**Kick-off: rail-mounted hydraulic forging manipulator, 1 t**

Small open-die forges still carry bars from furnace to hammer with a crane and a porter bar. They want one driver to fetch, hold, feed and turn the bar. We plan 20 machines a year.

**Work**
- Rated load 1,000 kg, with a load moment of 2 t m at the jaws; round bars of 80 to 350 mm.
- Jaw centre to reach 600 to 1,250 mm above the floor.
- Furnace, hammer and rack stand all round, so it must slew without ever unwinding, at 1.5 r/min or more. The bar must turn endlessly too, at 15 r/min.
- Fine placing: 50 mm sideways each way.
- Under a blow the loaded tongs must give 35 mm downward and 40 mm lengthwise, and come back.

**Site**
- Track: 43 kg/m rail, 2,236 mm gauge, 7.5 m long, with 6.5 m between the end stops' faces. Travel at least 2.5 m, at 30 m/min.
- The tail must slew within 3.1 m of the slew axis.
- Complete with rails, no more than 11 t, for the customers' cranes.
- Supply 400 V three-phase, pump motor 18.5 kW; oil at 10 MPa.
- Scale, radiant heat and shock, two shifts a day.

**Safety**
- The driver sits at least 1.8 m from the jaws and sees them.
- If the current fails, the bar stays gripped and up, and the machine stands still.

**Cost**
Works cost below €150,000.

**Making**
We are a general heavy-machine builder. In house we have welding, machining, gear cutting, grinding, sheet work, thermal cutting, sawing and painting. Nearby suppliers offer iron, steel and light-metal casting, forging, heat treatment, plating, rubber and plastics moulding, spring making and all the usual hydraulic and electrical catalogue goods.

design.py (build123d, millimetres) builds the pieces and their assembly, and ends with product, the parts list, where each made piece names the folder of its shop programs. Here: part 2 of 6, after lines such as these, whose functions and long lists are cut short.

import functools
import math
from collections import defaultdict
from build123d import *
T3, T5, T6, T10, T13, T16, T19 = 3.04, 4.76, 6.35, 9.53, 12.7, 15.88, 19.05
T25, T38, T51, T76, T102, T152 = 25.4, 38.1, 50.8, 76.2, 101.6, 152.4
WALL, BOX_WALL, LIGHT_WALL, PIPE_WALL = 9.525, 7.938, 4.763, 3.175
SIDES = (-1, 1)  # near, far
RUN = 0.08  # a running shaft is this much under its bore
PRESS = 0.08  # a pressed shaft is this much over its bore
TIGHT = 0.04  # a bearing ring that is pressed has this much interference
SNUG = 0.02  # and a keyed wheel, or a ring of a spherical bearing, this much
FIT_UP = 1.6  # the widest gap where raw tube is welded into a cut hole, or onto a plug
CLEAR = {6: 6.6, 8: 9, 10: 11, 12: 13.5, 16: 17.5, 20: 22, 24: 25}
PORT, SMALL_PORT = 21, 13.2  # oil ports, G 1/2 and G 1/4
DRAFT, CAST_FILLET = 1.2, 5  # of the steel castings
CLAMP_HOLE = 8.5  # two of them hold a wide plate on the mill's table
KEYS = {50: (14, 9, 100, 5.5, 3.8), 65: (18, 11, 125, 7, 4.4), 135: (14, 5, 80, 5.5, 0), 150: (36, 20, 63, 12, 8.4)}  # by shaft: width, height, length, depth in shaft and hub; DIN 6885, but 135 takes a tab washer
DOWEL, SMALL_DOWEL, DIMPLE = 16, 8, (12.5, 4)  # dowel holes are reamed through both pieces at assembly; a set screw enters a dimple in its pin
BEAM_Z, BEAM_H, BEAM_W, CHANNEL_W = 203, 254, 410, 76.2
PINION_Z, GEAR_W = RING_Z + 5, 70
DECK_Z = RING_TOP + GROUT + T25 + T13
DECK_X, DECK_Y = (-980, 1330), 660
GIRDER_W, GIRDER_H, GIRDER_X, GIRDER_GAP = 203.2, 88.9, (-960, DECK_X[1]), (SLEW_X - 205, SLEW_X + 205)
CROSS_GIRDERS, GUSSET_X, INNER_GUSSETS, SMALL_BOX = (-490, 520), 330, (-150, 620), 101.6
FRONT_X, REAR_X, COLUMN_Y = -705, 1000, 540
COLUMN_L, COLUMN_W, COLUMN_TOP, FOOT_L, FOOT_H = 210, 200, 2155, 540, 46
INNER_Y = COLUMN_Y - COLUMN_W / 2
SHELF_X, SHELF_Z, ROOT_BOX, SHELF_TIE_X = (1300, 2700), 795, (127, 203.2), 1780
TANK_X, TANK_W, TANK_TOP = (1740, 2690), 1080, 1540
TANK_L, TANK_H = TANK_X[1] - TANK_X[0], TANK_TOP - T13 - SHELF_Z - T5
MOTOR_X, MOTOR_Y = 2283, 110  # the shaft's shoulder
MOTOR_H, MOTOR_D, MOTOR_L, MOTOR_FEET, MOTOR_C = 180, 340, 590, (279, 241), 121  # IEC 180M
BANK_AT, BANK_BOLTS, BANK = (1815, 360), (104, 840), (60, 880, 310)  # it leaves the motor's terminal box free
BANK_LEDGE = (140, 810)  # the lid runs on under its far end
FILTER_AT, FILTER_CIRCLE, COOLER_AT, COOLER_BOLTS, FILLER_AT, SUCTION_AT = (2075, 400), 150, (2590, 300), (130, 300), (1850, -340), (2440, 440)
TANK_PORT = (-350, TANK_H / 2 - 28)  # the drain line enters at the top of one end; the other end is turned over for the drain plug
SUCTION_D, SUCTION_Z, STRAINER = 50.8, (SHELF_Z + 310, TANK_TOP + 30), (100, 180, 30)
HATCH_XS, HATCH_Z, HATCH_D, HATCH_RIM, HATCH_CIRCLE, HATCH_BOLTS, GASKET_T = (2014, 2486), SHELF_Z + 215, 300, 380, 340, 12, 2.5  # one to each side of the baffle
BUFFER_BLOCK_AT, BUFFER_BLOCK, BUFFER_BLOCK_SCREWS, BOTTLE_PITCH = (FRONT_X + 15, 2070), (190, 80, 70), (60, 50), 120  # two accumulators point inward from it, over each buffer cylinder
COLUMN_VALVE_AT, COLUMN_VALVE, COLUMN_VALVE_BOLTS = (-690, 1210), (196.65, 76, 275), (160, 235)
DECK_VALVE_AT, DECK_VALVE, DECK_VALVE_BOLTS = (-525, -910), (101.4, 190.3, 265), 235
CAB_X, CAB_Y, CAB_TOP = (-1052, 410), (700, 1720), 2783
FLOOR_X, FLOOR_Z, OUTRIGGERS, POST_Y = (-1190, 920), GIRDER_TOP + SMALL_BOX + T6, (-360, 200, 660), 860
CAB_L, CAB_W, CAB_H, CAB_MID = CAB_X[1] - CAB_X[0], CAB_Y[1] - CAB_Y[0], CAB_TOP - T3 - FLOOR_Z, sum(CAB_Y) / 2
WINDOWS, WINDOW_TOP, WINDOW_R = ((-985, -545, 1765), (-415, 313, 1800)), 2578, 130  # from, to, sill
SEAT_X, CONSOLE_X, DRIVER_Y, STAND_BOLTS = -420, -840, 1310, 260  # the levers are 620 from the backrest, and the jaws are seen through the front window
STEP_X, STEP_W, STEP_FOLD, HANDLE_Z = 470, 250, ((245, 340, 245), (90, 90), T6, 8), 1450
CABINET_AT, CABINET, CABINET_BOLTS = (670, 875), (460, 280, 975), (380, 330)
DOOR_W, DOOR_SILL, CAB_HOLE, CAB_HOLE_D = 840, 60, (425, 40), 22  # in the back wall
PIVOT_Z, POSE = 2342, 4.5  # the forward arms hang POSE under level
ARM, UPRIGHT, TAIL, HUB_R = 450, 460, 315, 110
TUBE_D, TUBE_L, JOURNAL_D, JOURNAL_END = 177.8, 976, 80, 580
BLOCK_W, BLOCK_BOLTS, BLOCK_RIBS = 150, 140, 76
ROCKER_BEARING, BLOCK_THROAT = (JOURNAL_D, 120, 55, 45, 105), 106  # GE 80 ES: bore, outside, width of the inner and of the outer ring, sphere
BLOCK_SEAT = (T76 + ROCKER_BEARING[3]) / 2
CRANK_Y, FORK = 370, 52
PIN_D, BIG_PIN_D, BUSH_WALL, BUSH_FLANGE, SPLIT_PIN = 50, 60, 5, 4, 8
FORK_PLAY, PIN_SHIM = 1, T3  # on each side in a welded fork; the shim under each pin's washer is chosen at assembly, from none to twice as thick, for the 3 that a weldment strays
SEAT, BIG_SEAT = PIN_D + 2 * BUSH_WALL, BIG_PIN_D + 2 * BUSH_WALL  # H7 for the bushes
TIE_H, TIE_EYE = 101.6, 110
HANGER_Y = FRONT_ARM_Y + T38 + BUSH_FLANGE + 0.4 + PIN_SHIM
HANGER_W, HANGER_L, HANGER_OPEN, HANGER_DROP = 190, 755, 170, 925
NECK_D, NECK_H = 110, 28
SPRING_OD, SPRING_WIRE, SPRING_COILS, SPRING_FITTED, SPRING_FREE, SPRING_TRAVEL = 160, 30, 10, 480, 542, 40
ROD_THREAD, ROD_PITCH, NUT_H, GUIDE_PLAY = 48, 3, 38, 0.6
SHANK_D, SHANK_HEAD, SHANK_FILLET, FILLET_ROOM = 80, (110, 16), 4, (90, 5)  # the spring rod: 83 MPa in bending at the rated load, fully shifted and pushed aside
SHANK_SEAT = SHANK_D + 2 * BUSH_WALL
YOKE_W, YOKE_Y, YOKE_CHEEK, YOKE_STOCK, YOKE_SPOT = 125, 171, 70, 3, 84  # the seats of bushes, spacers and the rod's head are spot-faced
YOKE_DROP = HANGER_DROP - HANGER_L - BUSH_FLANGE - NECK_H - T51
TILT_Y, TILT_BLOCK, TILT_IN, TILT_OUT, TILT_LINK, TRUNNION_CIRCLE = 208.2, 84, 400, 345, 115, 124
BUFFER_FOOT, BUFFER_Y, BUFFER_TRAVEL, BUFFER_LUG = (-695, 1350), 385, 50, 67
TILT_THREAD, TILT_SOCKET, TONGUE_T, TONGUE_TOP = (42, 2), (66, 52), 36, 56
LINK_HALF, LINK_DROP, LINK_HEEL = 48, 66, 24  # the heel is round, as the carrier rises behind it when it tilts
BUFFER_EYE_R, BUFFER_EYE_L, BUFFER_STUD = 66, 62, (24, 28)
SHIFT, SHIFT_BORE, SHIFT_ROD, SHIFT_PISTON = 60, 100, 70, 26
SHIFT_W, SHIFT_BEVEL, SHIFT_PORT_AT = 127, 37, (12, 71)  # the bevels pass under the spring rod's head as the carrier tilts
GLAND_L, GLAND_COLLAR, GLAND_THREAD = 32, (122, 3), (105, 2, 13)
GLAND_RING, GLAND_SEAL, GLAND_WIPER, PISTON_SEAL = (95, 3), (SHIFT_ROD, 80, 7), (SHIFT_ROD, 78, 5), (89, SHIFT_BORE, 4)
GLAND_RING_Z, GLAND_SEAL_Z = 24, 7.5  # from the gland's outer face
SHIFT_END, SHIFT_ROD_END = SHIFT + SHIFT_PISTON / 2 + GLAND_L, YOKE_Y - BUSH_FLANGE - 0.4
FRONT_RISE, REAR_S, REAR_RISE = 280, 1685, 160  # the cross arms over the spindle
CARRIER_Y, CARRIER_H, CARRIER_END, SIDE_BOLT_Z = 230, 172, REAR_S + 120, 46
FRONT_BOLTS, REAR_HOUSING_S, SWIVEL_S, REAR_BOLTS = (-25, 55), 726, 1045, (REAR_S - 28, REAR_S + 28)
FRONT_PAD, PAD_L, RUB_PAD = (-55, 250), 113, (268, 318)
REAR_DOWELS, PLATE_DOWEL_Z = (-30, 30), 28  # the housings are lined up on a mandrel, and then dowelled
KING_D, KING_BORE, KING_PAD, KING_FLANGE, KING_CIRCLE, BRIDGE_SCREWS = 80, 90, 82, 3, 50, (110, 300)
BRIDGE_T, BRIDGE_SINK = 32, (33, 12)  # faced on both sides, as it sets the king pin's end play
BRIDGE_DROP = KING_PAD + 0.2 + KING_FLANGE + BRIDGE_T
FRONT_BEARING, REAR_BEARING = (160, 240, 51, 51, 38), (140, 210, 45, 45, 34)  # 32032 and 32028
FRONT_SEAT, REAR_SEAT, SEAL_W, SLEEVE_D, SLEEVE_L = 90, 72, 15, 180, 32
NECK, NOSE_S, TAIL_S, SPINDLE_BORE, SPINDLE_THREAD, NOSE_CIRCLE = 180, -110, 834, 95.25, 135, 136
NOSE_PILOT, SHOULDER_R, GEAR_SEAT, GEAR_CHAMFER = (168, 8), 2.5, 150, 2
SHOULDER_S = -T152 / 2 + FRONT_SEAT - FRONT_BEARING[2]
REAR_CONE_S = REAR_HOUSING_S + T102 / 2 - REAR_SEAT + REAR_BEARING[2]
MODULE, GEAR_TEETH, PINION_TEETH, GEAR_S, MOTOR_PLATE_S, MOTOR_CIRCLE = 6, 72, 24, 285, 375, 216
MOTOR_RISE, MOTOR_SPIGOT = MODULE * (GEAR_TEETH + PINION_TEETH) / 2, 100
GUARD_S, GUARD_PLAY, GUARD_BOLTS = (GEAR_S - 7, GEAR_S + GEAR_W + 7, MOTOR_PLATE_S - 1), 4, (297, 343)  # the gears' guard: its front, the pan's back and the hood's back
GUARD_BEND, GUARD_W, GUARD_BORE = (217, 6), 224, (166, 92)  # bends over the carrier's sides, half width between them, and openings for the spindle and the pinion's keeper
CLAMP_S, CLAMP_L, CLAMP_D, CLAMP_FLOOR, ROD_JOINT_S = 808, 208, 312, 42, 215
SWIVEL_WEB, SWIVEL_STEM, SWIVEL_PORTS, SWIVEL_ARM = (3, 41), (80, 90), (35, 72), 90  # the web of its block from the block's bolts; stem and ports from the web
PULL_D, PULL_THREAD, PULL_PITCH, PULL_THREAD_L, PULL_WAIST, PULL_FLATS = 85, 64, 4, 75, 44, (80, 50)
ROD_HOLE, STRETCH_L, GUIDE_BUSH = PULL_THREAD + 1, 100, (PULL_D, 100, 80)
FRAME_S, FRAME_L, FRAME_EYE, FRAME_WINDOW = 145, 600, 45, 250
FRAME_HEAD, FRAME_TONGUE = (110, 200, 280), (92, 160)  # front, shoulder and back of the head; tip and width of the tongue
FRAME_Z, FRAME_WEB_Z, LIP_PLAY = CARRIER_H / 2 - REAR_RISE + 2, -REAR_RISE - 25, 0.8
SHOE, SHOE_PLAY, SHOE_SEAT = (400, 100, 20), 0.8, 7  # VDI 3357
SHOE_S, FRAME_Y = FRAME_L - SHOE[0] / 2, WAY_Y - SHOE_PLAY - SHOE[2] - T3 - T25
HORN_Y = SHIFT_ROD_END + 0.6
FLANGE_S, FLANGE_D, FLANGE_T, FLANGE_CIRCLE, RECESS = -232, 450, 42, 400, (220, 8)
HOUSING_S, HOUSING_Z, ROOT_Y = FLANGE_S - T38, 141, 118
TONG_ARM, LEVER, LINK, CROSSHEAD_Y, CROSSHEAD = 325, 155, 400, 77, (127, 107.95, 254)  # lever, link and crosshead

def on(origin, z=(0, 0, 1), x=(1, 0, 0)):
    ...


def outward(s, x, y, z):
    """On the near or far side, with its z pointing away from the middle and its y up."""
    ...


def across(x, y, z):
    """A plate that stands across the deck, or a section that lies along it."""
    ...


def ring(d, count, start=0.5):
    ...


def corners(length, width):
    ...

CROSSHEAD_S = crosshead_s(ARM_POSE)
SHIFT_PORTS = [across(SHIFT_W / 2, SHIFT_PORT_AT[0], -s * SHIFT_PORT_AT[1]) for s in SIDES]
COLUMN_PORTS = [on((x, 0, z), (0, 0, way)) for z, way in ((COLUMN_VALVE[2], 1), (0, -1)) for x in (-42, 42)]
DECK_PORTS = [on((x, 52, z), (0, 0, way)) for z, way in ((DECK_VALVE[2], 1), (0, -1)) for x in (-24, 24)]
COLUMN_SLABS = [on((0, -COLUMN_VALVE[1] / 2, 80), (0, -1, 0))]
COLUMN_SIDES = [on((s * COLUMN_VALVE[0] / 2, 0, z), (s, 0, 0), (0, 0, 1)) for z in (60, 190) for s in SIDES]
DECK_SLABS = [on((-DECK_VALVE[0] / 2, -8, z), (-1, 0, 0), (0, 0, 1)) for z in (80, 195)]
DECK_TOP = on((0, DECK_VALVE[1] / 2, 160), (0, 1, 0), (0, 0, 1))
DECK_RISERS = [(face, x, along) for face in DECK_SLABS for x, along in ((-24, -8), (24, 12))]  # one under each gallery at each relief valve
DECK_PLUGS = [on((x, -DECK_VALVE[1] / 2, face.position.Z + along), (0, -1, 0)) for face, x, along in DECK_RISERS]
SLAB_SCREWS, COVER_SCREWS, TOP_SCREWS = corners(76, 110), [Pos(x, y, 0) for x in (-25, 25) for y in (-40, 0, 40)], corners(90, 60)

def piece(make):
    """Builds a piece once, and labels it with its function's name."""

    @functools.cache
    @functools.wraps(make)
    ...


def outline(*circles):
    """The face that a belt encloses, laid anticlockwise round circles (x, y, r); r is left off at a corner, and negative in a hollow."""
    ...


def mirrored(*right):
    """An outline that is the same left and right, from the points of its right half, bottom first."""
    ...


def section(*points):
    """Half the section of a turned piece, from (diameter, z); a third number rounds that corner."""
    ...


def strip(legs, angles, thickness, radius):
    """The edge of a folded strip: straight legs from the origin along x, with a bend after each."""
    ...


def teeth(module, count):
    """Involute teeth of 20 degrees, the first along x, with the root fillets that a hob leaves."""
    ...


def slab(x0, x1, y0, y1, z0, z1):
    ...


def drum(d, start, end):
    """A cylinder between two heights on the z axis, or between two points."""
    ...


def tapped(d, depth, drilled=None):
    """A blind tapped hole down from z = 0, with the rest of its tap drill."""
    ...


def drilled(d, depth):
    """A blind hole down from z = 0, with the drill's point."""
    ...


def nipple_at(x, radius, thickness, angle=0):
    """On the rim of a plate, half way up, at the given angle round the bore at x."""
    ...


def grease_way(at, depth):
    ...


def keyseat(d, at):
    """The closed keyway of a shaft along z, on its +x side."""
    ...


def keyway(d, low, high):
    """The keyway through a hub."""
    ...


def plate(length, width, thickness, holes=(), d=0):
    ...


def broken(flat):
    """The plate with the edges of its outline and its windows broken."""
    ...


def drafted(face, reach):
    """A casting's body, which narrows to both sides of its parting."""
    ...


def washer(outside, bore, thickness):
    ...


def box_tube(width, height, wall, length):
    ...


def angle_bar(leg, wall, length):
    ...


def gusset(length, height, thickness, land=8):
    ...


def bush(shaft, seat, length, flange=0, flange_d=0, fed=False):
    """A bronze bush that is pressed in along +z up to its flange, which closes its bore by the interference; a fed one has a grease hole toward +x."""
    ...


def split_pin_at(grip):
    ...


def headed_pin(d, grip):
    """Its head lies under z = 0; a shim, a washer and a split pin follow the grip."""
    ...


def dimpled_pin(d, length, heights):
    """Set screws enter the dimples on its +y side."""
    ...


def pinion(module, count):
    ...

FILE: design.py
@piece
def make_accumulator_pad():
    return plate(120, BUFFER_BLOCK[1] + 10, T25, corners(*BUFFER_BLOCK_SCREWS), 10)


@piece
def make_manifold_pad():
    return plate(COLUMN_VALVE[0] - 7, COLUMN_VALVE[2] - 7, T19, corners(*COLUMN_VALVE_BOLTS), 12)


@piece
def make_shelf_root():
    return box_tube(*ROOT_BOX, WALL, 2 * DECK_Y)


@piece
def make_shelf_stay():
    return gusset(260, SHELF_Z - WALL - 2 - DECK_Z, T19, 60)  # it ties the top of the root to the girder and the deck


@piece
def make_shelf_tie():
    return box_tube(SMALL_BOX, GIRDER_H, T6, 2 * DECK_Y)


@piece
def make_shelf_web():
    with BuildPart() as web:
        extrude(outline((SHELF_X[0], DECK_Z - 7), (1420, DECK_Z - 7), (1518, 548), (2322, SHELF_Z - 45), (SHELF_X[1], SHELF_Z - 45), (SHELF_X[1], SHELF_Z), (SHELF_X[0], SHELF_Z)), T13)
        with BuildSketch():
            with Locations((1606, 672)):
                RectangleRounded(170, 136, 35)
        extrude(amount=T13, mode=Mode.SUBTRACT)
    return broken(web.part)


SHELF_PLATE_X = TANK_X[0] - 20


@piece
def make_shelf_plate():
    return broken(plate(SHELF_X[1] - SHELF_PLATE_X, 2 * DECK_Y, T10))


# Tank and manifolds


@piece
def make_tank_floor():
    return plate(TANK_L, TANK_W, T5)


@piece
def make_tank_side():
    return plate(TANK_L, TANK_H, T5)


@piece
def make_hatch_wall():
    return plate(TANK_L, TANK_H, T5, [(x - sum(TANK_X) / 2, HATCH_Z - SHELF_Z - T5 - TANK_H / 2) for x in HATCH_XS], HATCH_D)


def hatch_plate(bore, thickness, hole):
    with BuildPart() as disc:
        Cylinder(HATCH_RIM / 2, thickness, align=(Align.CENTER, Align.CENTER, Align.MIN))
        if bore:
            Hole(bore / 2)
        with Locations(*ring(HATCH_CIRCLE, HATCH_BOLTS)):
            Hole(hole / 2)
    return disc.part


@piece
def make_hatch_ring():
    return hatch_plate(HATCH_D, T19, 10)


@piece
def make_hatch_gasket():
    return hatch_plate(HATCH_D, GASKET_T + 0.5, CLEAR[10])  # before it is squeezed


@piece
def make_hatch_cover():
    return hatch_plate(0, T6, CLEAR[10])


@piece
def make_suction_pipe():
    return washer(SUCTION_D, SUCTION_D - 2 * PIPE_WALL, SUCTION_Z[1] - SUCTION_Z[0])


@piece
def make_tank_end():
    return plate(TANK_W - 2 * T5, TANK_H, T5, [TANK_PORT], PORT + 1)


@piece
def make_tank_boss():
    return washer(44, PORT, T16)


@piece
def make_tank_baffle():
    with BuildPart() as baffle:  # it parts the return from the suction, and props the lid
        half, low = TANK_W / 2 - T5, -TANK_H / 2
        extrude(mirrored((half - 50, low), (half, low + 50), (half, -low)), T5)  # its lower corners are clipped, so that both sides drain
        with Locations((-330, -180), (-330, 180)):
            Hole(120)
    return baffle.part


MOTOR_BOLTS = [Pos(MOTOR_X, MOTOR_Y - MOTOR_C - MOTOR_FEET[1] / 2, 0) * at for at in corners(*MOTOR_FEET)]
LID_UNITS = [(BANK_AT, corners(*BANK_BOLTS)), (FILTER_AT, ring(FILTER_CIRCLE, 4)), (COOLER_AT, corners(*COOLER_BOLTS))]
LID_BOLTS = [Pos(*middle, 0) * at for middle, pattern in LID_UNITS for at in pattern]


@piece
def make_tank_lid():
    front, back = (BANK_AT[0] + s * BANK_LEDGE[0] / 2 for s in SIDES)
    ledge = [(back, TANK_W / 2), (back, BANK_LEDGE[1]), (front, BANK_LEDGE[1]), (front, TANK_W / 2)]
    with BuildPart() as lid:
        extrude(outline((TANK_X[0], -TANK_W / 2), (TANK_X[1], -TANK_W / 2), (TANK_X[1], TANK_W / 2), *ledge, (TANK_X[0], TANK_W / 2)), T13)
        for places, d in ((MOTOR_BOLTS, 12), (LID_BOLTS, 10), ([FILTER_AT], 112), ([FILLER_AT], PORT), ([SUCTION_AT], SUCTION_D + 0.2)):
            with Locations(*places):
                Hole(d / 2)
    return broken(lid.part)


@piece
def make_motor_rail():
    return plate(70, MOTOR_FEET[1] + 70, T10, [(0, s * MOTOR_FEET[1] / 2) for s in SIDES], CLEAR[12])


def manifold(size, ports, screws, ways, branches, branch_depth):
    """A ground block along z: two galleries from port to port, tapped branches into them, and ways from the valve faces."""
    with BuildPart() as block:
        Box(*size, align=(Align.CENTER, Align.CENTER, Align.MIN))
        with Locations(*ports):
            add(tapped(PORT, 15, size[2] / 2 + 1), mode=Mode.SUBTRACT)
        with Locations(*screws):
            add(tapped(8, 14), mode=Mode.SUBTRACT)
        for at, depth in ways:
            with Locations(at):
                add([drum(7, 0, -depth), Solid.make_cone(3.5, 0, 2.1, Plane((0, 0, -depth), z_dir=(0, 0, -1)))], mode=Mode.SUBTRACT)
        with Locations(*branches):
            add(tapped(PORT, 15, branch_depth), mode=Mode.SUBTRACT)
    return block.part


@piece
def make_column_manifold():
    ways = [(COLUMN_SLABS[0] * Pos(x, 0, 0), COLUMN_VALVE[1] / 2) for x in (-42, 42)]
    with BuildPart() as block:
        add(manifold(COLUMN_VALVE, COLUMN_PORTS, [COLUMN_SLABS[0] * at for at in SLAB_SCREWS], ways, COLUMN_SIDES, COLUMN_VALVE[0] / 2 - 52))
        with Locations(*[on((0, 0, COLUMN_VALVE[2] / 2), (0, -1, 0)) * at for at in corners(*COLUMN_VALVE_BOLTS)]):
            Hole(CLEAR[12] / 2)
    return block.part


@piece
def make_deck_manifold():
    ways = [(DECK_TOP * Pos(0, y, 0), DECK_VALVE[1] / 2 - 52) for y in (-24, 24)] + [(face * Pos(along, 20, 0), DECK_VALVE[0] / 2 + x) for face, x, along in DECK_RISERS]
    with BuildPart() as block:
        add(manifold(DECK_VALVE, DECK_PORTS, [face * at for face in DECK_SLABS for at in COVER_SCREWS] + [DECK_TOP * at for at in TOP_SCREWS], ways, DECK_PLUGS, DECK_VALVE[1] / 2 + 42))
        with Locations(*[on((0, 0, (DECK_VALVE[2] + s * DECK_VALVE_BOLTS) / 2), (0, 1, 0)) for s in SIDES]):
            Hole(CLEAR[12] / 2)
    return block.part


# Cab


@piece
def make_outrigger():
    return box_tube(SMALL_BOX, SMALL_BOX, T6, CAB_Y[1] - INNER_Y)


TROUGH_Z = DECK_Z - T13 - CHANNEL_W


@piece
def make_cab_post():
    return box_tube(SMALL_BOX, SMALL_BOX, T6, FLOOR_Z - T6 - TROUGH_Z - WALL)


FLOOR_BOLTS = [Pos(*middle, 0) * at for middle, pattern in (((SEAT_X, DRIVER_Y), (STAND_BOLTS,) * 2), ((CONSOLE_X, DRIVER_Y), (STAND_BOLTS,) * 2), (CABINET_AT, CABINET_BOLTS)) for at in corners(*pattern)]


@piece
def make_cab_floor():
    with BuildPart() as floor:
        extrude(outline((FLOOR_X[0], CAB_Y[0] - 10), (FLOOR_X[1], CAB_Y[0] - 10), (FLOOR_X[1], CAB_Y[1] + 10), (FLOOR_X[0], CAB_Y[1] + 10)), T6)
        with Locations(*FLOOR_BOLTS):
            Hole(CLEAR[10] / 2)
    return broken(floor.part)


def cab_wall(length, openings):
    """It stands on y = 0; each opening is (middle, width, sill) and reaches up to the windows' top."""
    with BuildPart() as wall:
        with BuildSketch():
            Rectangle(length, CAB_H, align=(Align.CENTER, Align.MIN))
            for middle, width, sill in openings:
                with Locations((middle, sill - FLOOR_Z)):
                    RectangleRounded(width, WINDOW_TOP - sill, WINDOW_R, align=(Align.CENTER, Align.MIN), mode=Mode.SUBTRACT)
        extrude(amount=T3)
    return broken(wall.part)


@piece
def make_cab_side():
    return cab_wall(CAB_L, [((a + b - sum(CAB_X)) / 2, b - a, sill) for a, b, sill in WINDOWS])


@piece
def make_cab_front():
    return cab_wall(CAB_W - 2 * T3, [(0, 840, 1500)])


@piece
def make_cab_back():
    with BuildPart() as wall:
        add(cab_wall(CAB_W - 2 * T3, [(0, DOOR_W, FLOOR_Z + DOOR_SILL)]))
        with Locations(CAB_HOLE):
            Hole(CAB_HOLE_D / 2)
    return wall.part


@piece
def make_cab_roof():
    return broken(plate(CAB_L, CAB_W, T3))


@piece
def make_cab_corner():
    return angle_bar(50.8, LIGHT_WALL, CAB_H)


@piece
def make_cab_step():
    with BuildPart() as step:
        extrude(strip(*STEP_FOLD), STEP_W / 2, both=True)
    return step.part


# Rockers

BLOCK_RISE = PIVOT_Z - COLUMN_TOP - T19
FRONT_EYE_R, TIE_EYE_R, YOKE_BUSH_L = 78, 60, YOKE_CHEEK - YOKE_STOCK - 1
# Grease nipples
BLOCK_NIPPLE, ARM_NIPPLE, TIE_NIPPLE = nipple_at(0, BLOCK_W / 2, T76), nipple_at(-ARM, FRONT_EYE_R, T38, 135), nipple_at(0, TIE_EYE_R, T38, 180)
YOKE_NIPPLES = [across(YOKE_W / 2, s * (YOKE_Y + YOKE_BUSH_L / 2), 0) for s in SIDES]
LINK_NIPPLE, BRIDGE_NIPPLE = nipple_at(0, LINK_HALF, T38, 180), nipple_at(0, T152 / 2, BRIDGE_T, 180)
FLOOR_NIPPLE = nipple_at(0, HANGER_W / 2 - T10, T38, -90)


@piece
def make_block_foot():
    return plate(COLUMN_L - 10, COLUMN_W - 14, T19, corners(BLOCK_BOLTS, BLOCK_BOLTS), CLEAR[16])


@piece
def make_block_body():
    with BuildPart() as body:
        extrude(outline((-BLOCK_W / 2, -BLOCK_RISE), (BLOCK_W / 2, -BLOCK_RISE), (0, 0, BLOCK_W / 2)), T76)
        add([drum(BLOCK_THROAT, 0, T76), drum(ROCKER_BEARING[1] - SNUG, 0, BLOCK_SEAT)], mode=Mode.SUBTRACT)  # M7 for the bearing
        add(grease_way(BLOCK_NIPPLE, BLOCK_W / 2), mode=Mode.SUBTRACT)
    return body.part


@piece
def make_block_rib():
    return gusset(48, 90, T13)


@piece
def make_journal_washer():
    with BuildPart() as cover:
        revolve(section((0, 0), (140, 0), (140, 4), (138, 5), (110, 5), (110, T10 - 1), (108, T10), (0, T10)), Axis.Z)
        Hole(CLEAR[16] / 2)
    return cover.part


@piece
def make_rocker_tube():
    return washer(TUBE_D, TUBE_D - 2 * T13, TUBE_L)


@piece
def make_journal():
    collar, shoulder, end = (y - TUBE_L / 2 for y in (COLUMN_Y - T76 / 2 - 4, COLUMN_Y - ROCKER_BEARING[2] / 2, JOURNAL_END))
    plug, seat, past = TUBE_D - 2 * (T13 + FIT_UP), JOURNAL_D + SNUG, shoulder + ROCKER_BEARING[2]
    with BuildPart() as stub:
        revolve(section((0, -70), (plug - 4, -70), (plug, -68), (plug, 0), (165, 0), (165, collar), (88, collar, 4), (88, shoulder),
                        (seat, shoulder), (seat, past), (JOURNAL_D - 1, past + 2), (JOURNAL_D - 1, end - 1), (JOURNAL_D - 3, end), (0, end)), Axis.Z)
        with Locations((0, 0, end)):
            add(tapped(16, 30), mode=Mode.SUBTRACT)
    return stub.part


def rocker_plate(shape, thickness, eyes, d):
    with BuildPart() as lever:
        extrude(shape, thickness)
        with Locations((0, -FIT_UP / 2)):
            Hole((TUBE_D + FIT_UP) / 2)  # the plate hangs on the tube while it is tacked
        with Locations(*eyes):
            Hole(d / 2)
    return lever.part


@piece
def make_front_crank():
    return rocker_plate(outline((0, 0, HUB_R + 1), (0, UPRIGHT, 88)), T25, [(0, UPRIGHT)], PIN_D)


@piece
def make_rear_crank():
    return rocker_plate(outline((0, 0, HUB_R + 8), (TAIL, 0, 72), (230, 205, -115), (0, UPRIGHT, 95)), T25, [(0, UPRIGHT), (TAIL, 0)], PIN_D)


FRONT_ARM_CLAMPS = [(s * 58 - ARM, 0) for s in SIDES]
TRUNNION_HOLES = [Pos(-ARM, 0, 0) * at for at in ring(TRUNNION_CIRCLE, 4)]


@piece
def make_front_arm():
    with BuildPart() as arm:
        add(rocker_plate(outline((0, 0, HUB_R + 1), (-ARM, 0, FRONT_EYE_R)), T38, [(-ARM, 0)], BIG_SEAT))
        add(grease_way(ARM_NIPPLE, FRONT_EYE_R), mode=Mode.SUBTRACT)
        with Locations(*FRONT_ARM_CLAMPS):
            Hole(CLAMP_HOLE / 2)
    return arm.part


@piece
def make_rear_arm():
    with BuildPart() as arm:
        add(rocker_plate(outline((0, 0, HUB_R + 1), (-ARM, 0, 94)), T25, [(-ARM, 0)], BIG_PIN_D))
        with Locations(*TRUNNION_HOLES):
            Hole(6)
    return arm.part


@piece
def make_trunnion_pin():
    end = -T25 - 25
    with BuildPart() as pin:
        revolve(section((0, end), (BIG_PIN_D - 4, end), (BIG_PIN_D - RUN, end + 2), (BIG_PIN_D - RUN, 0), (175, 0), (175, 14), (171, 16), (0, 16)), Axis.Z)
        add(grease_way(Pos(0, 0, 16), 16 - end), mode=Mode.SUBTRACT)
        with Locations(*ring(TRUNNION_CIRCLE, 4)):
            Hole(CLEAR[12] / 2)
    return pin.part


@piece
def make_tie_bar():
    with BuildPart() as bar:
        Box(T25, TIE_H, REAR_X - FRONT_X - 2 * TIE_EYE, align=(Align.CENTER, Align.CENTER, Align.MIN))
    return bar.part


@piece
def make_tie_eye():
    with BuildPart() as eye:
        extrude(outline((TIE_EYE, -TIE_H / 2), (TIE_EYE, TIE_H / 2), (0, 0, TIE_EYE_R)), T38)
        Hole(SEAT / 2)
        add(grease_way(TIE_NIPPLE, TIE_EYE_R), mode=Mode.SUBTRACT)  # it feeds between the two bushes
    return eye.part


@piece
def make_tie_bush():
    return bush(PIN_D, SEAT, 18, (FORK - T38) / 2 - FORK_PLAY, 80)


@piece
def make_pivot_bush():
    return bush(BIG_PIN_D, BIG_SEAT, T38, BUSH_FLANGE, 90, fed=True)


FORK_GRIP, TILT_GRIP, HANGER_GRIP, TONG_GRIP = FORK + 2 * T25, T38 + 2 * T19, 2 * (HANGER_Y + T25) + T10, 2 * (HOUSING_Z + T19)


@piece
def make_fork_pin():
    return headed_pin(PIN_D, FORK_GRIP)


@piece
def make_buffer_pin():
    return dimpled_pin(PIN_D, FORK_GRIP, (T25 / 2, FORK_GRIP - T25 / 2))


@piece
def make_tilt_pin():
    end = TILT_GRIP + 4
    with BuildPart() as pin:  # a set screw in the rod's tongue keeps it
        revolve(section((0, -10), (40, -10), (42, -9), (42, -5), (60, -5), (62, -4), (62, 0), (PIN_D - RUN, 0), (PIN_D - RUN, end - 2), (PIN_D - 4, end), (0, end)), Axis.Z)
        add(drum(DIMPLE[0], (0, PIN_D / 2 - DIMPLE[1], TILT_GRIP / 2), (0, PIN_D, TILT_GRIP / 2)), mode=Mode.SUBTRACT)
        with Locations(on((0, 0, -10), (0, 0, -1))):
            add(tapped(8, 14), mode=Mode.SUBTRACT)  # for a puller
    return pin.part


@piece
def make_hanger_pin():
    with BuildPart() as pin:
        add(headed_pin(BIG_PIN_D, HANGER_GRIP))
        with Locations(on((0, 0, -10), (0, 0, -1))):
            add(tapped(12, 20), mode=Mode.SUBTRACT)  # for a puller
    return pin.part


@piece
def make_pin_shim():
    return washer(70, PIN_D + 1, PIN_SHIM)


@piece
def make_wide_shim():
    return washer(90, BIG_PIN_D + 1, PIN_SHIM)  # two more, chosen likewise, lie between the hanger and the front arms


@piece
def make_pin_washer():
    return washer(74, PIN_D + 1, T10)


@piece
def make_crank_washer():
    return washer(145, PIN_D + 1, T10)


@piece
def make_wide_washer():
    return washer(118, BIG_PIN_D + 1, T10)


@piece
def make_pivot_washer():
    """The wide washer, in the black of the tongs."""
    return make_wide_washer().moved(Location())


# Hangers


@piece
def make_hanger_cheek():
    with BuildPart() as cheek:
        extrude(outline((-HANGER_W / 2, -HANGER_L), (HANGER_W / 2, -HANGER_L), (0, 0, HANGER_W / 2)), T25)
        Hole(BIG_PIN_D / 2)
    return cheek.part

@piece
def make_hanger_wall():
    height = HANGER_L - HANGER_OPEN
    with BuildPart() as wall:
        add(plate(2 * HANGER_Y, height, T10))
        with BuildSketch():
            with Locations((0, -height / 2)):
                SlotCenterToCenter(T38, 28, rotation=90)  # for the floor's grease nipple
        extrude(amount=T10, mode=Mode.SUBTRACT)
    return wall.part


@piece
def make_hanger_floor():
    with BuildPart() as floor:
        add(plate(2 * HANGER_Y, HANGER_W - 2 * T10, T38, [(0, 0)], SHANK_SEAT))
        add(grease_way(FLOOR_NIPPLE, HANGER_W / 2 - T10), mode=Mode.SUBTRACT)
    return floor.part


@piece
def make_rod_bush():
    return bush(SHANK_D, SHANK_SEAT, T38, BUSH_FLANGE, NECK_D, fed=True)


@piece
def make_stop_tube():
    return washer(82.55, 82.55 - 2 * LIGHT_WALL, SPRING_FITTED - SPRING_TRAVEL)


@piece
def make_hanger_spring():
    return washer(SPRING_OD, SPRING_OD - 2 * SPRING_WIRE, SPRING_FITTED)


@piece
def make_spring_plate():
    return plate(HANGER_W - 2 * (T10 + GUIDE_PLAY), 2 * (HANGER_Y - GUIDE_PLAY), T38, [(0, 0)], ROD_THREAD + 1)  # faced to suit the welded hanger, in which it slides, greased, as the rod's upper guide


def threaded_end(at, length):
    """The outline of an M48 end with its relief, from the shank at the given height to the axis."""
    return [(ROD_THREAD, at), (ROD_THREAD - 5, at), (ROD_THREAD - 5, at + 6), (ROD_THREAD, at + 6), (ROD_THREAD, at + length - 2.5), (ROD_THREAD - 5, at + length), (0, at + length)]


SPRING_SEAT = NECK_H + BUSH_FLANGE + T38 + SPRING_FITTED  # over the yoke beam
SPRING_THREAD = (SPRING_SEAT + T38 - 11, 115)  # the whole nut is on before it meets the free springs, and it draws them down


@piece
def make_spring_rod():
    """It is pressed through the yoke beam from below, so that the load hangs on its head."""
    shank, seat, (head, thick) = SHANK_D - RUN, SHANK_D + PRESS, SHANK_HEAD
    foot = [(0, -T51 - thick), (head - 4, -T51 - thick), (head, 2 - T51 - thick), (head, -T51), (seat, -T51, SHANK_FILLET), (seat, NECK_H - 4), (shank, NECK_H - 1)]
    with BuildPart() as rod:
        revolve(section(*foot, (shank, SPRING_SEAT - 2), (shank - 2, SPRING_SEAT), (ROD_THREAD, SPRING_SEAT), *threaded_end(*SPRING_THREAD)), Axis.Z)
    return rod.part


YOKE_H, SPACER_Y, SPACER_SEAT = YOKE_DROP + T51 + NECK_H, YOKE_Y + YOKE_CHEEK - YOKE_STOCK, 68


def yoke_casting(stock=0):
    """It is parted across x; the stock lies on its neck."""
    inner, outer, foot = YOKE_Y - YOKE_STOCK, YOKE_Y + YOKE_CHEEK, -YOKE_W
    fork = mirrored((inner - 15, YOKE_DROP - YOKE_STOCK - 15, -15), (inner, foot), (outer, foot), (outer - 8, YOKE_DROP + T51 - 8, 8))
    with BuildPart() as yoke:
        add(drafted(Plane.YZ * fork, YOKE_W))
        extrude(Plane.XZ * outline((YOKE_W / 2, YOKE_H), (-YOKE_W / 2, YOKE_H), (0, 0, YOKE_W / 2)), 2 * outer, both=True, mode=Mode.INTERSECT)
        ridge = Solid.extrude(Plane.XZ.offset(NECK_D) * mirrored((NECK_D, 0), (NECK_D, YOKE_H + stock / 2), (0, YOKE_H + 1.5 * stock)), (0, 2 * NECK_D, 0))
        add(drum(NECK_D, YOKE_DROP + T25, YOKE_H + 2 * stock) & ridge)
        fillet([edge for edge in yoke.edges() if abs(math.hypot(edge.center().X, edge.center().Y) - NECK_D / 2) < 0.1 and abs(edge.center().Z - YOKE_H + NECK_H) < 2], CAST_FILLET)
    return yoke.part


@piece
def make_yoke():
    with BuildPart() as yoke:
        add(yoke_casting())
        add([drum(SHANK_D, YOKE_DROP, YOKE_H), drum(FILLET_ROOM[0], YOKE_DROP, YOKE_DROP + FILLET_ROOM[1]), drum(SHANK_HEAD[0] + 2, 0, YOKE_DROP)], mode=Mode.SUBTRACT)  # H7 for the spring rod
        add([drum(d, (0, -y, 0), (0, y, 0)) for d, y in ((SEAT, 2 * YOKE_Y), (YOKE_SPOT, YOKE_Y))], mode=Mode.SUBTRACT)
        add([outward(s, 0, SPACER_Y, 0) * drum(SPACER_SEAT, 0, YOKE_STOCK + 1) for s in SIDES], mode=Mode.SUBTRACT)
        add([grease_way(at, YOKE_W / 2) for at in YOKE_NIPPLES], mode=Mode.SUBTRACT)
    return yoke.part


@piece
def make_yoke_bush():
    return bush(PIN_D, SEAT, YOKE_BUSH_L, BUSH_FLANGE, YOKE_SPOT - 4, fed=True)


EYE_W = FORK - 2
CROSS_GRIP, REAR_PIN_END = BUFFER_Y + T51 / 2 + 0.5, TILT_Y + T38 / 2 - 3


@piece
def make_cross_pin():
    end = split_pin_at(CROSS_GRIP) + 10
    half = [(PIN_D - RUN, end - 2), (PIN_D - 4, end), (0, end)]
    with BuildPart() as pin:
        revolve(section(*half, *[(d, -z) for d, z in half[::-1]]), Axis.Z)
        add([drum(SPLIT_PIN, (0, -PIN_D, s * split_pin_at(CROSS_GRIP)), (0, PIN_D, s * split_pin_at(CROSS_GRIP))) for s in SIDES], mode=Mode.SUBTRACT)
    return pin.part


@piece
def make_rear_cross_pin():
    return dimpled_pin(PIN_D, 2 * REAR_PIN_END, [REAR_PIN_END + s * (HORN_Y + T19 / 2) for s in SIDES])


@piece
def make_buffer_spacer():
    return washer(63.5, 63.5 - 2 * T6, BUFFER_Y - T51 / 2 - SPACER_Y - 0.8)


@piece
def make_buffer_eye():
    with BuildPart() as end:  # the rod is screwed in up to its shoulder
        extrude(outline((BUFFER_EYE_R, BUFFER_EYE_L), (-BUFFER_EYE_R, BUFFER_EYE_L), (0, 0, BUFFER_EYE_R)), T51)
        Hole((SEAT - TIGHT) / 2)
        add(drum(BUFFER_STUD[0], (0, 0, T51 / 2), (0, BUFFER_EYE_L, T51 / 2)), mode=Mode.SUBTRACT)
    return end.part


TONGUE_SCREW = nipple_at(0, LINK_HALF, TONGUE_T)


@piece
def make_tilt_tongue():
    foot, neck = 0.1 - LINK_HALF, TILT_SOCKET[0] / 2
    with BuildPart() as tongue:  # its square end seats in the clevis
        extrude(mirrored((LINK_HALF, foot), (LINK_HALF, 20), (neck, TONGUE_TOP)), TONGUE_T)
        Hole(PIN_D / 2)
        add(TONGUE_SCREW * drum(12, 0, -LINK_HALF), mode=Mode.SUBTRACT)
    return tongue.part


@piece
def make_tilt_socket():
    (outside, length), bore = TILT_SOCKET, TILT_THREAD[0]
    with BuildPart() as socket:  # its foot is bevelled for the weld
        revolve(section((bore, 0), (outside - 8, 0), (outside, 4), (outside, length - 1), (outside - 2, length), (bore, length)), Axis.Z)
    return socket.part


LINK_FOOT = ((3 - LINK_HALF, 3 - LINK_DROP, 3), (LINK_HALF - LINK_HEEL, LINK_HEEL - LINK_DROP, LINK_HEEL))


def clevis_cheek(*foot):
    with BuildPart() as cheek:
        extrude(outline(*foot, (0, TILT_LINK, LINK_HALF)), T19)
        with Locations((0, TILT_LINK)):
            Hole(PIN_D / 2)
    return cheek.part


@piece
def make_link_outer():
    return clevis_cheek(*LINK_FOOT)


@piece
def make_link_inner():
    return clevis_cheek(*[(s * LINK_HALF, FRAME_EYE + 4) for s in SIDES])  # it ends over the guide frame's horn


@piece
def make_link_eye():
    with BuildPart() as link:  # its top is milled as the seat of the tilt rod's tongue, and the clevis is bored from there
        extrude(outline(*LINK_FOOT, *[(s * LINK_HALF, TILT_LINK - LINK_HALF) for s in SIDES[::-1]]), T38)
        Hole(SEAT / 2)
        add(grease_way(LINK_NIPPLE, LINK_HALF), mode=Mode.SUBTRACT)
    return link.part


@piece
def make_link_bush():
    return bush(PIN_D, SEAT, T38, fed=True)


SHOE_HOLES = [Pos(x, s * SHOE[1] / 4, 0) for x in (-150, 0, 150) for s in SIDES]


@piece
def make_frame_side():
    keel, top = -REAR_RISE - CARRIER_H / 2, FRAME_Z + T38
    with BuildPart() as wall:  # it runs on behind the carrier's side at the same depth
        extrude(outline((FRAME_S, keel), (FRAME_L / 2, keel), (FRAME_L, keel + 30), (FRAME_L, top), (FRAME_HEAD[1], top), (FRAME_HEAD[1], keel + CARRIER_H), (FRAME_S, keel + CARRIER_H)), T25)
        with Locations(*[Pos(SHOE_S, -REAR_RISE, 0) * at for at in SHOE_HOLES]):
            Hole(6)
    return wall.part


HORN_SCREW = nipple_at(0, FRAME_EYE, T19, 90)


@piece
def make_frame_horn():
    front, back, _ = FRAME_HEAD
    with BuildPart() as horn:
        extrude(outline((-FRAME_EYE, FRAME_Z), (back, FRAME_Z), (back, FRAME_Z + T38), (front, FRAME_Z + T38), (0, 0, FRAME_EYE)), T19)
        Hole(PIN_D / 2)
        add(HORN_SCREW * drum(10, 0, -FRAME_EYE), mode=Mode.SUBTRACT)
    return horn.part


@piece
def make_frame_head():
    front, shoulder, back = FRAME_HEAD
    with BuildPart() as head:  # x across, y to the rear
        extrude(mirrored((HORN_Y, front), (HORN_Y, shoulder), (FRAME_Y, shoulder), (FRAME_Y, back)), T25)
    return head.part


@piece
def make_frame_web():
    tip, width = FRAME_TONGUE
    with BuildPart() as web:  # x across, y to the rear
        extrude(mirrored((width / 2, tip), (width / 2 + 40, FRAME_S + 10), (FRAME_Y, FRAME_S + 10), (FRAME_Y, FRAME_L - 10)), T13)
        with Locations((0, (FRAME_S + FRAME_L) / 2)):
            Hole(FRAME_WINDOW / 2)
    return web.part


@piece
def make_guide_lip():
    return plate(T51, T19, FRAME_TONGUE[1] + 2 * SHIFT)  # flat bar, greased


@piece
def make_shoe_shim():
    return plate(*SHOE[:2], T3, SHOE_HOLES, CLEAR[12])  # its gauge is chosen at assembly for the shoes' play


# Carrier

SIDE_HOLES = [(s, z * SIDE_BOLT_Z) for s in (*FRONT_BOLTS, REAR_HOUSING_S, SWIVEL_S, *REAR_BOLTS) for z in SIDES]
PLATE_HOLES = [(MOTOR_PLATE_S + T19 / 2, z) for z in (-55, 0, 55)]
SIDE_DOWELS = [(s, 0) for s in (*FRONT_BOLTS, *(REAR_HOUSING_S + s for s in REAR_DOWELS))]
PLATE_DOWELS = [(MOTOR_PLATE_S + T19 / 2, z * PLATE_DOWEL_Z) for z in SIDES]


@piece
def make_carrier_side():
    with BuildPart() as wall:
        extrude(outline((-T152 / 2, -CARRIER_H / 2), (CARRIER_END, -CARRIER_H / 2), (CARRIER_END, CARRIER_H / 2), (-T152 / 2, CARRIER_H / 2)), T25)
        with Locations(*[on((s, way * CARRIER_H / 2, T25 / 2), (0, way, 0)) for s in GUARD_BOLTS for way in SIDES]):
            add(tapped(10, 19), mode=Mode.SUBTRACT)
        for holes, d in ((SIDE_HOLES, CLEAR[20]), (PLATE_HOLES, CLEAR[10]), (SIDE_DOWELS, DOWEL), (PLATE_DOWELS, SMALL_DOWEL)):
            with Locations(*holes):
                Hole(d / 2)
    return wall.part


def bolt_pad(length, bolts, dowels=()):
    with BuildPart() as pad:
        add(plate(length, CARRIER_H - 12, T10, [(s, z * SIDE_BOLT_Z) for s in bolts for z in SIDES], CLEAR[20]))
        if dowels:
            with Locations(*[(s, 0) for s in dowels]):
                Hole(CLEAR[DOWEL] / 2)
    return pad.part


@piece
def make_front_pad():
    places = [s - sum(FRONT_PAD) / 2 for s in FRONT_BOLTS]
    return bolt_pad(FRONT_PAD[1] - FRONT_PAD[0], places, places)


@piece
def make_rub_pad():
    return bolt_pad(RUB_PAD[1] - RUB_PAD[0], [])


@piece
def make_housing_pad():
    return bolt_pad(PAD_L, [0], REAR_DOWELS)


@piece
def make_side_pad():
    return bolt_pad(PAD_L, [0])


@piece
def make_rear_pad():
    return bolt_pad(PAD_L, [s - REAR_S for s in REAR_BOLTS])


def cross_block(thickness, right, bolts, top=None, dowels=()):
    """A block between the carrier's sides: x across, y up, z to the rear."""
    with BuildPart() as block:
        extrude(mirrored(*right), thickness)
        with Locations(*[on((s * CARRIER_Y, y * SIDE_BOLT_Z, thickness / 2 + z), (s, 0, 0), (0, 1, 0)) for s in SIDES for y in SIDES for z in bolts]):
            add(tapped(20, 34), mode=Mode.SUBTRACT)
        if dowels:
            with Locations(*[on((s * CARRIER_Y, 0, thickness / 2 + z), (s, 0, 0), (0, 1, 0)) for s in SIDES for z in dowels]):
                add(drilled(DOWEL, 30), mode=Mode.SUBTRACT)
        if top:
            with Locations(*[on((0, top, thickness / 2), (0, 1, 0), (0, 0, 1)) * at for at in corners(*BRIDGE_SCREWS)]):
                add(tapped(20, 34), mode=Mode.SUBTRACT)
    return block.part


FLANK, KING_NOTCH, FRONT_KEEL, REAR_KEEL = 78, 24, 150, 135
FRONT_TOP, REAR_TOP = FRONT_RISE - BRIDGE_DROP, REAR_RISE - BRIDGE_DROP
FRONT_THROAT, REAR_THROAT, SWIVEL_HOLE = 222, 194, SWIVEL_STEM[0] + 10
FRONT_NIPPLE, REAR_NIPPLE = on((0, -FRONT_KEEL, SEAL_W + 12), (0, -1, 0)), on((0, REAR_KEEL, T102 - SEAL_W - 9), (0, 1, 0))  # between seal and rollers


@piece
def make_front_housing():
    with BuildPart() as housing:
        add(cross_block(T152, [(110, -FRONT_KEEL), (CARRIER_Y, -FLANK), (CARRIER_Y, FLANK), (180, FRONT_TOP), (75, FRONT_TOP), (70, FRONT_TOP - KING_NOTCH)], FRONT_BOLTS, FRONT_TOP, FRONT_BOLTS))
        add([drum(FRONT_THROAT, 0, T152), drum(FRONT_BEARING[1] - TIGHT, 0, FRONT_SEAT)], mode=Mode.SUBTRACT)  # N7 for cup and seal
        add(grease_way(FRONT_NIPPLE, 40), mode=Mode.SUBTRACT)
    return housing.part


@piece
def make_rear_housing():
    with BuildPart() as housing:
        add(cross_block(T102, [(90, -REAR_KEEL), (CARRIER_Y, -FLANK), (CARRIER_Y, FLANK), (90, REAR_KEEL)], [0], dowels=REAR_DOWELS))
        add([drum(REAR_THROAT, 0, T102), drum(REAR_BEARING[1] - TIGHT, T102 - REAR_SEAT, T102)], mode=Mode.SUBTRACT)  # N7 for cup and seal
        add(grease_way(REAR_NIPPLE, 40), mode=Mode.SUBTRACT)
    return housing.part


@piece
def make_swivel_block():
    front, back = SWIVEL_WEB
    with BuildPart() as block:  # x across, y to the rear; it is hollowed for the clamp cylinder's cover
        extrude(mirrored((100, front), (175, -T51 / 2), (CARRIER_Y, -T51 / 2), (CARRIER_Y, back)), T152)
        with Locations(*[on((s * CARRIER_Y, 0, T152 / 2 + z * SIDE_BOLT_Z), (s, 0, 0), (0, 1, 0)) for s in SIDES for z in SIDES]):
            add(tapped(20, 34), mode=Mode.SUBTRACT)
        with Locations(on((0, back, T152 / 2), (0, 1, 0))):
            add([drum(SWIVEL_HOLE, front - back, 0), Pos(-SWIVEL_ARM, 0, 0) * tapped(12, 22)], mode=Mode.SUBTRACT)
    return block.part


@piece
def make_rear_block():
    return cross_block(T152, [(CARRIER_Y, -FLANK), (CARRIER_Y, FLANK), (192, FLANK), (192, REAR_TOP), (75, REAR_TOP), (70, REAR_TOP - KING_NOTCH)], [s - REAR_S for s in REAR_BOLTS], REAR_TOP)


@piece
def make_bridge_plate():
    with BuildPart() as bridge:
        add(plate(T152, 360, BRIDGE_T, corners(*BRIDGE_SCREWS), CLEAR[20]))
        Hole(KING_BORE / 2)
        add([at * drum(BRIDGE_SINK[0], BRIDGE_T - BRIDGE_SINK[1], BRIDGE_T) for at in corners(*BRIDGE_SCREWS)], mode=Mode.SUBTRACT)
        add(grease_way(BRIDGE_NIPPLE, 40), mode=Mode.SUBTRACT)
    return bridge.part


@piece
def make_king_bush():
    return bush(KING_D, KING_BORE, 15, KING_FLANGE, 128)


KING_HEAD, KING_SPIGOT, KING_SINK, KING_HOLES = 18, 3, (25, 16), ring(KING_CIRCLE, 4)
KING_L = BRIDGE_T + 2 * (KING_FLANGE + 0.2) + KING_SPIGOT


@piece
def make_king_pin():
    with BuildPart() as pin:
        revolve(section((0, -KING_HEAD), (126, -KING_HEAD), (128, 1 - KING_HEAD), (128, 0), (KING_D - RUN, 0), (KING_D - RUN, KING_L - 1), (KING_D - 2, KING_L), (0, KING_L)), Axis.Z)
        with Locations(*KING_HOLES):
            Hole(CLEAR[16] / 2)
            add(drum(KING_SINK[0], -KING_HEAD, KING_SINK[1] - KING_HEAD), mode=Mode.SUBTRACT)
    return pin.part


BARREL_END = SHIFT_END - GLAND_COLLAR[1]
GLAND_CORE = GLAND_THREAD[0] - 1.08 * GLAND_THREAD[1]
BARREL_MOUTH = [(d, BARREL_END - depth) for d, depth in ((GLAND_THREAD[0], 0), (GLAND_THREAD[0], GLAND_THREAD[2]), (GLAND_CORE, GLAND_THREAD[2]), (GLAND_CORE, GLAND_THREAD[2] + 3), (SHIFT_BORE, GLAND_THREAD[2] + 5))]
BARREL_BORE = [*BARREL_MOUTH, *[(d, -z) for d, z in BARREL_MOUTH[::-1]]]
KING_SEAT = on((0, KING_SPIGOT - KING_PAD, 0), (0, -1, 0))


@piece
def make_shift_barrel():
    half = SHIFT_W / 2
    with BuildPart() as case:  # its bore lies along z, the king pin under -y
        extrude(mirrored((half, -KING_PAD), (half, half - SHIFT_BEVEL), (half - SHIFT_BEVEL, half)), BARREL_END, both=True)
        revolve(section((0, BARREL_END), *BARREL_BORE, (0, -BARREL_END)), Axis.Z, mode=Mode.SUBTRACT)
        add([KING_SEAT * drum(KING_D, 0, KING_SPIGOT), *[KING_SEAT * at * tapped(16, 20, 23) for at in KING_HOLES]], mode=Mode.SUBTRACT)
        add([at * tapped(SMALL_PORT, 11, 25) for at in SHIFT_PORTS], mode=Mode.SUBTRACT)
    return case.part


@piece
def make_shift_gland():
    (collar, seat), (thread, _, length), (_, groove, width), (_, recess, depth) = GLAND_COLLAR, GLAND_THREAD, GLAND_SEAL, GLAND_WIPER
    spigot, floor, end, nose = SHIFT_BORE - RUN, SHIFT_BORE - 1.6 * GLAND_RING[1], seat + length, GLAND_L - 4
    outside = [(collar - 1, 0), (collar, 0.5), (collar, seat), (thread - 3, seat), (thread - 3, seat + 3), (thread, seat + 3), (thread, end - 1.5), (thread - 3, end), (spigot, end)]
    outside += [(spigot, GLAND_RING_Z - 2), (floor, GLAND_RING_Z - 2), (floor, GLAND_RING_Z + 2), (spigot, GLAND_RING_Z + 2), (spigot, nose - 0.5), (spigot - 1, nose), (90, nose), (90, GLAND_L)]
    inside = [(SHIFT_ROD + 2, GLAND_L), (SHIFT_ROD, GLAND_L - 1), (SHIFT_ROD, GLAND_SEAL_Z + width + 0.4), (groove, GLAND_SEAL_Z + width + 0.4), (groove, GLAND_SEAL_Z), (SHIFT_ROD, GLAND_SEAL_Z)]
    inside += [(SHIFT_ROD, depth), (recess, depth), (recess, 0.5), (recess + 1, 0)]
    with BuildPart() as gland:  # it guides the rod, with 36 MPa under a blow; the oil comes in round its nose
        revolve(section(*outside, *inside), Axis.Z)
        add([at * Rot(180, 0, 0) * drilled(5.5, 5) for at in ring(91, 2, 0)], mode=Mode.SUBTRACT)  # for a pin spanner
    return gland.part


@piece
def make_shift_rod():
    rod, piston, groove, face = SHIFT_ROD - RUN, SHIFT_BORE - 0.4, PISTON_SEAL[2] / 2 + 0.1, SHIFT_PISTON / 2
    half = [(PISTON_SEAL[0], groove), (piston, groove), (piston, face - 1), (piston - 2, face), (rod, face, 0.8), (rod, SHIFT_ROD_END - 4), (rod - 2, SHIFT_ROD_END), (PIN_D, SHIFT_ROD_END)]
    with BuildPart() as tube:  # 170 MPa in bending with the hanger's springs fully pressed
        revolve(section(*half, *[(d, -z, *r) for d, z, *r in half[::-1]]), Axis.Z)
    return tube.part


MOTOR_PLATE_CLAMPS = [(s * 130, 90) for s in SIDES]


@piece
def make_motor_plate():
    with BuildPart() as wall:
        extrude(outline((-CARRIER_Y, -CARRIER_H / 2), (0, 0, 100), (CARRIER_Y, -CARRIER_H / 2), (CARRIER_Y, CARRIER_H / 2), (0, MOTOR_RISE, 135), (-CARRIER_Y, CARRIER_H / 2)), T19)
        Hole(GEAR_SEAT / 2 + 1)
        with Locations((0, MOTOR_RISE)):
            Hole(MOTOR_SPIGOT / 2)  # H7 for the motor's spigot
            with Locations(*ring(MOTOR_CIRCLE, 6)):
                Hole(6)
        with Locations(*MOTOR_PLATE_CLAMPS):
            Hole(CLAMP_HOLE / 2)
        with Locations(*[on((s * CARRIER_Y, z, T19 / 2), (s, 0, 0), (0, 1, 0)) for s in SIDES for _, z in PLATE_HOLES]):
            add(tapped(10, 23), mode=Mode.SUBTRACT)
        with Locations(*[on((s * CARRIER_Y, z, T19 / 2), (s, 0, 0), (0, 1, 0)) for s in SIDES for _, z in PLATE_DOWELS]):
            add(drilled(SMALL_DOWEL, 18), mode=Mode.SUBTRACT)
    return wall.part


THREAD_S = REAR_CONE_S + SLEEVE_L - 7
TAB_SLOT_S = THREAD_S + 0.5 + KEYS[SPINDLE_THREAD][2] / 2  # it runs out at the tail


@piece
def make_spindle():
    front, rear, thread, (pilot, step) = FRONT_BEARING[0] + TIGHT, REAR_BEARING[0], SPINDLE_THREAD, NOSE_PILOT
    cone_end, gear_end, rear_start = SHOULDER_S + FRONT_BEARING[3], GEAR_S + GEAR_W, REAR_CONE_S - REAR_BEARING[3] - 10
    nose = [(SPINDLE_BORE, NOSE_S), (pilot - 2, NOSE_S), (pilot, NOSE_S + 1), (pilot, NOSE_S + step + 1), (NECK - 3, NOSE_S + step + 1), (NECK, NOSE_S + step + 4), (NECK, SHOULDER_S - 1), (NECK - 2, SHOULDER_S)]
    front_seat = [(front, SHOULDER_S, SHOULDER_R), (front, cone_end), (FRONT_BEARING[0] - 1, cone_end + 3)]  # 101 MPa in bending at the rated load; the fillet is hardened with the neck
    gear_seat = [(FRONT_BEARING[0] - 1, GEAR_S), (GEAR_SEAT, GEAR_S, GEAR_CHAMFER - 0.4), (GEAR_SEAT, gear_end), (rear + 2, gear_end + 15)]
    tail = [(rear + 2, rear_start - 4), (rear, rear_start), (rear, THREAD_S - 2), (rear - 2, THREAD_S), (thread - 4, THREAD_S), (thread - 4, THREAD_S + 5), (thread, THREAD_S + 5), (thread, TAIL_S - 2), (thread - 4, TAIL_S), (SPINDLE_BORE, TAIL_S)]
    with BuildPart() as shaft:
        revolve(section(*nose, *front_seat, *gear_seat, *tail), Axis.Z)
        add([keyseat(GEAR_SEAT, GEAR_S + GEAR_W / 2), keyseat(SPINDLE_THREAD, TAB_SLOT_S)], mode=Mode.SUBTRACT)
        with Locations(*[on((0, 0, NOSE_S), (0, 0, -1)) * at for at in ring(NOSE_CIRCLE, 8)]):
            add(tapped(20, 31), mode=Mode.SUBTRACT)
    return shaft.part


@piece
def make_spindle_gear():
    with BuildPart() as gear:  # it runs in brushed-on gear grease, inside its guard
        extrude(teeth(MODULE, GEAR_TEETH), GEAR_W)
        bore, mouth = GEAR_SEAT - PRESS, GEAR_SEAT - PRESS + 2 * GEAR_CHAMFER
        revolve(section((0, 0), (mouth, 0), (bore, GEAR_CHAMFER), (bore, GEAR_W - GEAR_CHAMFER), (mouth, GEAR_W), (0, GEAR_W)), Axis.Z, mode=Mode.SUBTRACT)
        add(keyway(GEAR_SEAT, 0, GEAR_W), mode=Mode.SUBTRACT)
    return gear.part


@piece
def make_spindle_pinion():
    return pinion(MODULE, PINION_TEETH)


GUARD_RIMS = [MODULE * (count / 2 + 1) + GUARD_PLAY for count in (GEAR_TEETH, PINION_TEETH)]  # inner radii round the gear and the pinion


def guard_rim(rise, r, end):
    """Sheet that is bent over a gear at the given height, with a flange on each carrier side: x across, y up, z to the rear."""
    foot, edge, (bend, radius), start = CARRIER_H / 2, CARRIER_Y + T25 - 0.4, GUARD_BEND, GUARD_S[0] + T3
    high = foot + T3 + radius
    outside = [(edge, foot), (edge, foot + T3), (bend, high, -radius), (0, rise, r + T3), (-bend, high, -radius), (-edge, foot + T3)]
    inside = [(-edge, foot), (-bend, high, radius + T3), (0, rise, -r), (bend, high, radius + T3)]
    with BuildPart() as rim:
        extrude(outline(*outside, *inside), end - start)
        add([drum(CLEAR[10], (x * (CARRIER_Y + T25 / 2), foot - 1, s - start), (x * (CARRIER_Y + T25 / 2), foot + T3 + 1, s - start)) for x in SIDES for s in GUARD_BOLTS], mode=Mode.SUBTRACT)
    return rim.part


@piece
def make_guard_pan():
    return guard_rim(0, GUARD_RIMS[0], GUARD_S[1] - T3)  # it hangs upside down


@piece
def make_guard_hood():
    return guard_rim(MOTOR_RISE, GUARD_RIMS[1], GUARD_S[2])


@piece
def make_guard_cheek():
    r = GUARD_RIMS[0] + T3
    with BuildPart() as cheek:  # half a disc under the spindle, which passes between the carrier's sides
        add(washer(2 * r, GUARD_BORE[0], T3))
        add([slab(-r - 1, r + 1, -1, r + 1, -1, T3 + 1), slab(GUARD_W, r + 1, -r, 0, -1, T3 + 1), slab(-r - 1, -GUARD_W, -r, 0, -1, T3 + 1)], mode=Mode.SUBTRACT)
    return cheek.part


@piece
def make_guard_face():
    with BuildPart() as face:
        extrude(mirrored((GUARD_W, 1), (GUARD_W, 70), (0, MOTOR_RISE, GUARD_RIMS[1] + T3)), T3)
        Hole(GUARD_BORE[0] / 2)
        with Locations((0, MOTOR_RISE)):
            Hole(GUARD_BORE[1] / 2)
    return face.part


@piece
def make_seal_sleeve():
    bore = REAR_BEARING[0] + RUN
    with BuildPart() as sleeve:
        revolve(section((bore, 1), (bore + 2, 0), (SLEEVE_D - 4, 0), (SLEEVE_D, 3), (SLEEVE_D, SLEEVE_L - 1), (SLEEVE_D - 2, SLEEVE_L), (bore, SLEEVE_L)), Axis.Z)
    return sleeve.part


HEAD_L = NOSE_S - FLANGE_S
WELD_STOCK = 1.5  # the fitting faces of head and tong flange keep so much until their ribs, cheeks and sides are welded on


@piece
def make_spindle_head():
    bore, pilot, rim = GUIDE_BUSH[1] - TIGHT, NOSE_PILOT[0] + RUN, HEAD_L + NOSE_PILOT[1]
    with BuildPart() as head:  # z runs back from its face; its rim slips over the spindle's nose
        revolve(section((RECESS[0], 1), (RECESS[0] + 2, 0), (FLANGE_D - 4, 0), (FLANGE_D, 2), (FLANGE_D, FLANGE_T - 2), (FLANGE_D - 4, FLANGE_T), (NECK, FLANGE_T), (NECK, rim), (pilot, rim), (pilot, HEAD_L),
                        (bore, HEAD_L), (bore, RECESS[1]), (RECESS[0], RECESS[1])), Axis.Z)
        for circle, d in ((FLANGE_CIRCLE, 24), (NOSE_CIRCLE, 20)):
            with Locations(*ring(circle, 8)):
                Hole(CLEAR[d] / 2)
    return head.part


@piece
def make_head_rib():
    return gusset(115, 66, T16)


PULL_FROM, PULL_STEP_S, PULL_FLATS_S = CROSSHEAD_S + CROSSHEAD[0] / 2, 0, ROD_JOINT_S - 60
PULL_ENDS = ((PULL_FROM, CROSSHEAD[0] - 8, -1), (ROD_JOINT_S, STRETCH_L, 1))  # shoulder, length up to the thread, direction


def waisted_end(shoulder, free, way):
    """The outline of a stretch bolt, from its shoulder to the axis; the thread runs out into the waist's long taper."""
    tip = free + PULL_THREAD_L
    steps = [(PULL_THREAD, 0), (PULL_THREAD, 12), (PULL_WAIST, 40), (PULL_WAIST, free - 28), (PULL_THREAD, free), (PULL_THREAD, tip - 3), (PULL_THREAD - 6, tip), (0, tip)]
    return [(d, shoulder + way * z) for d, z in steps]
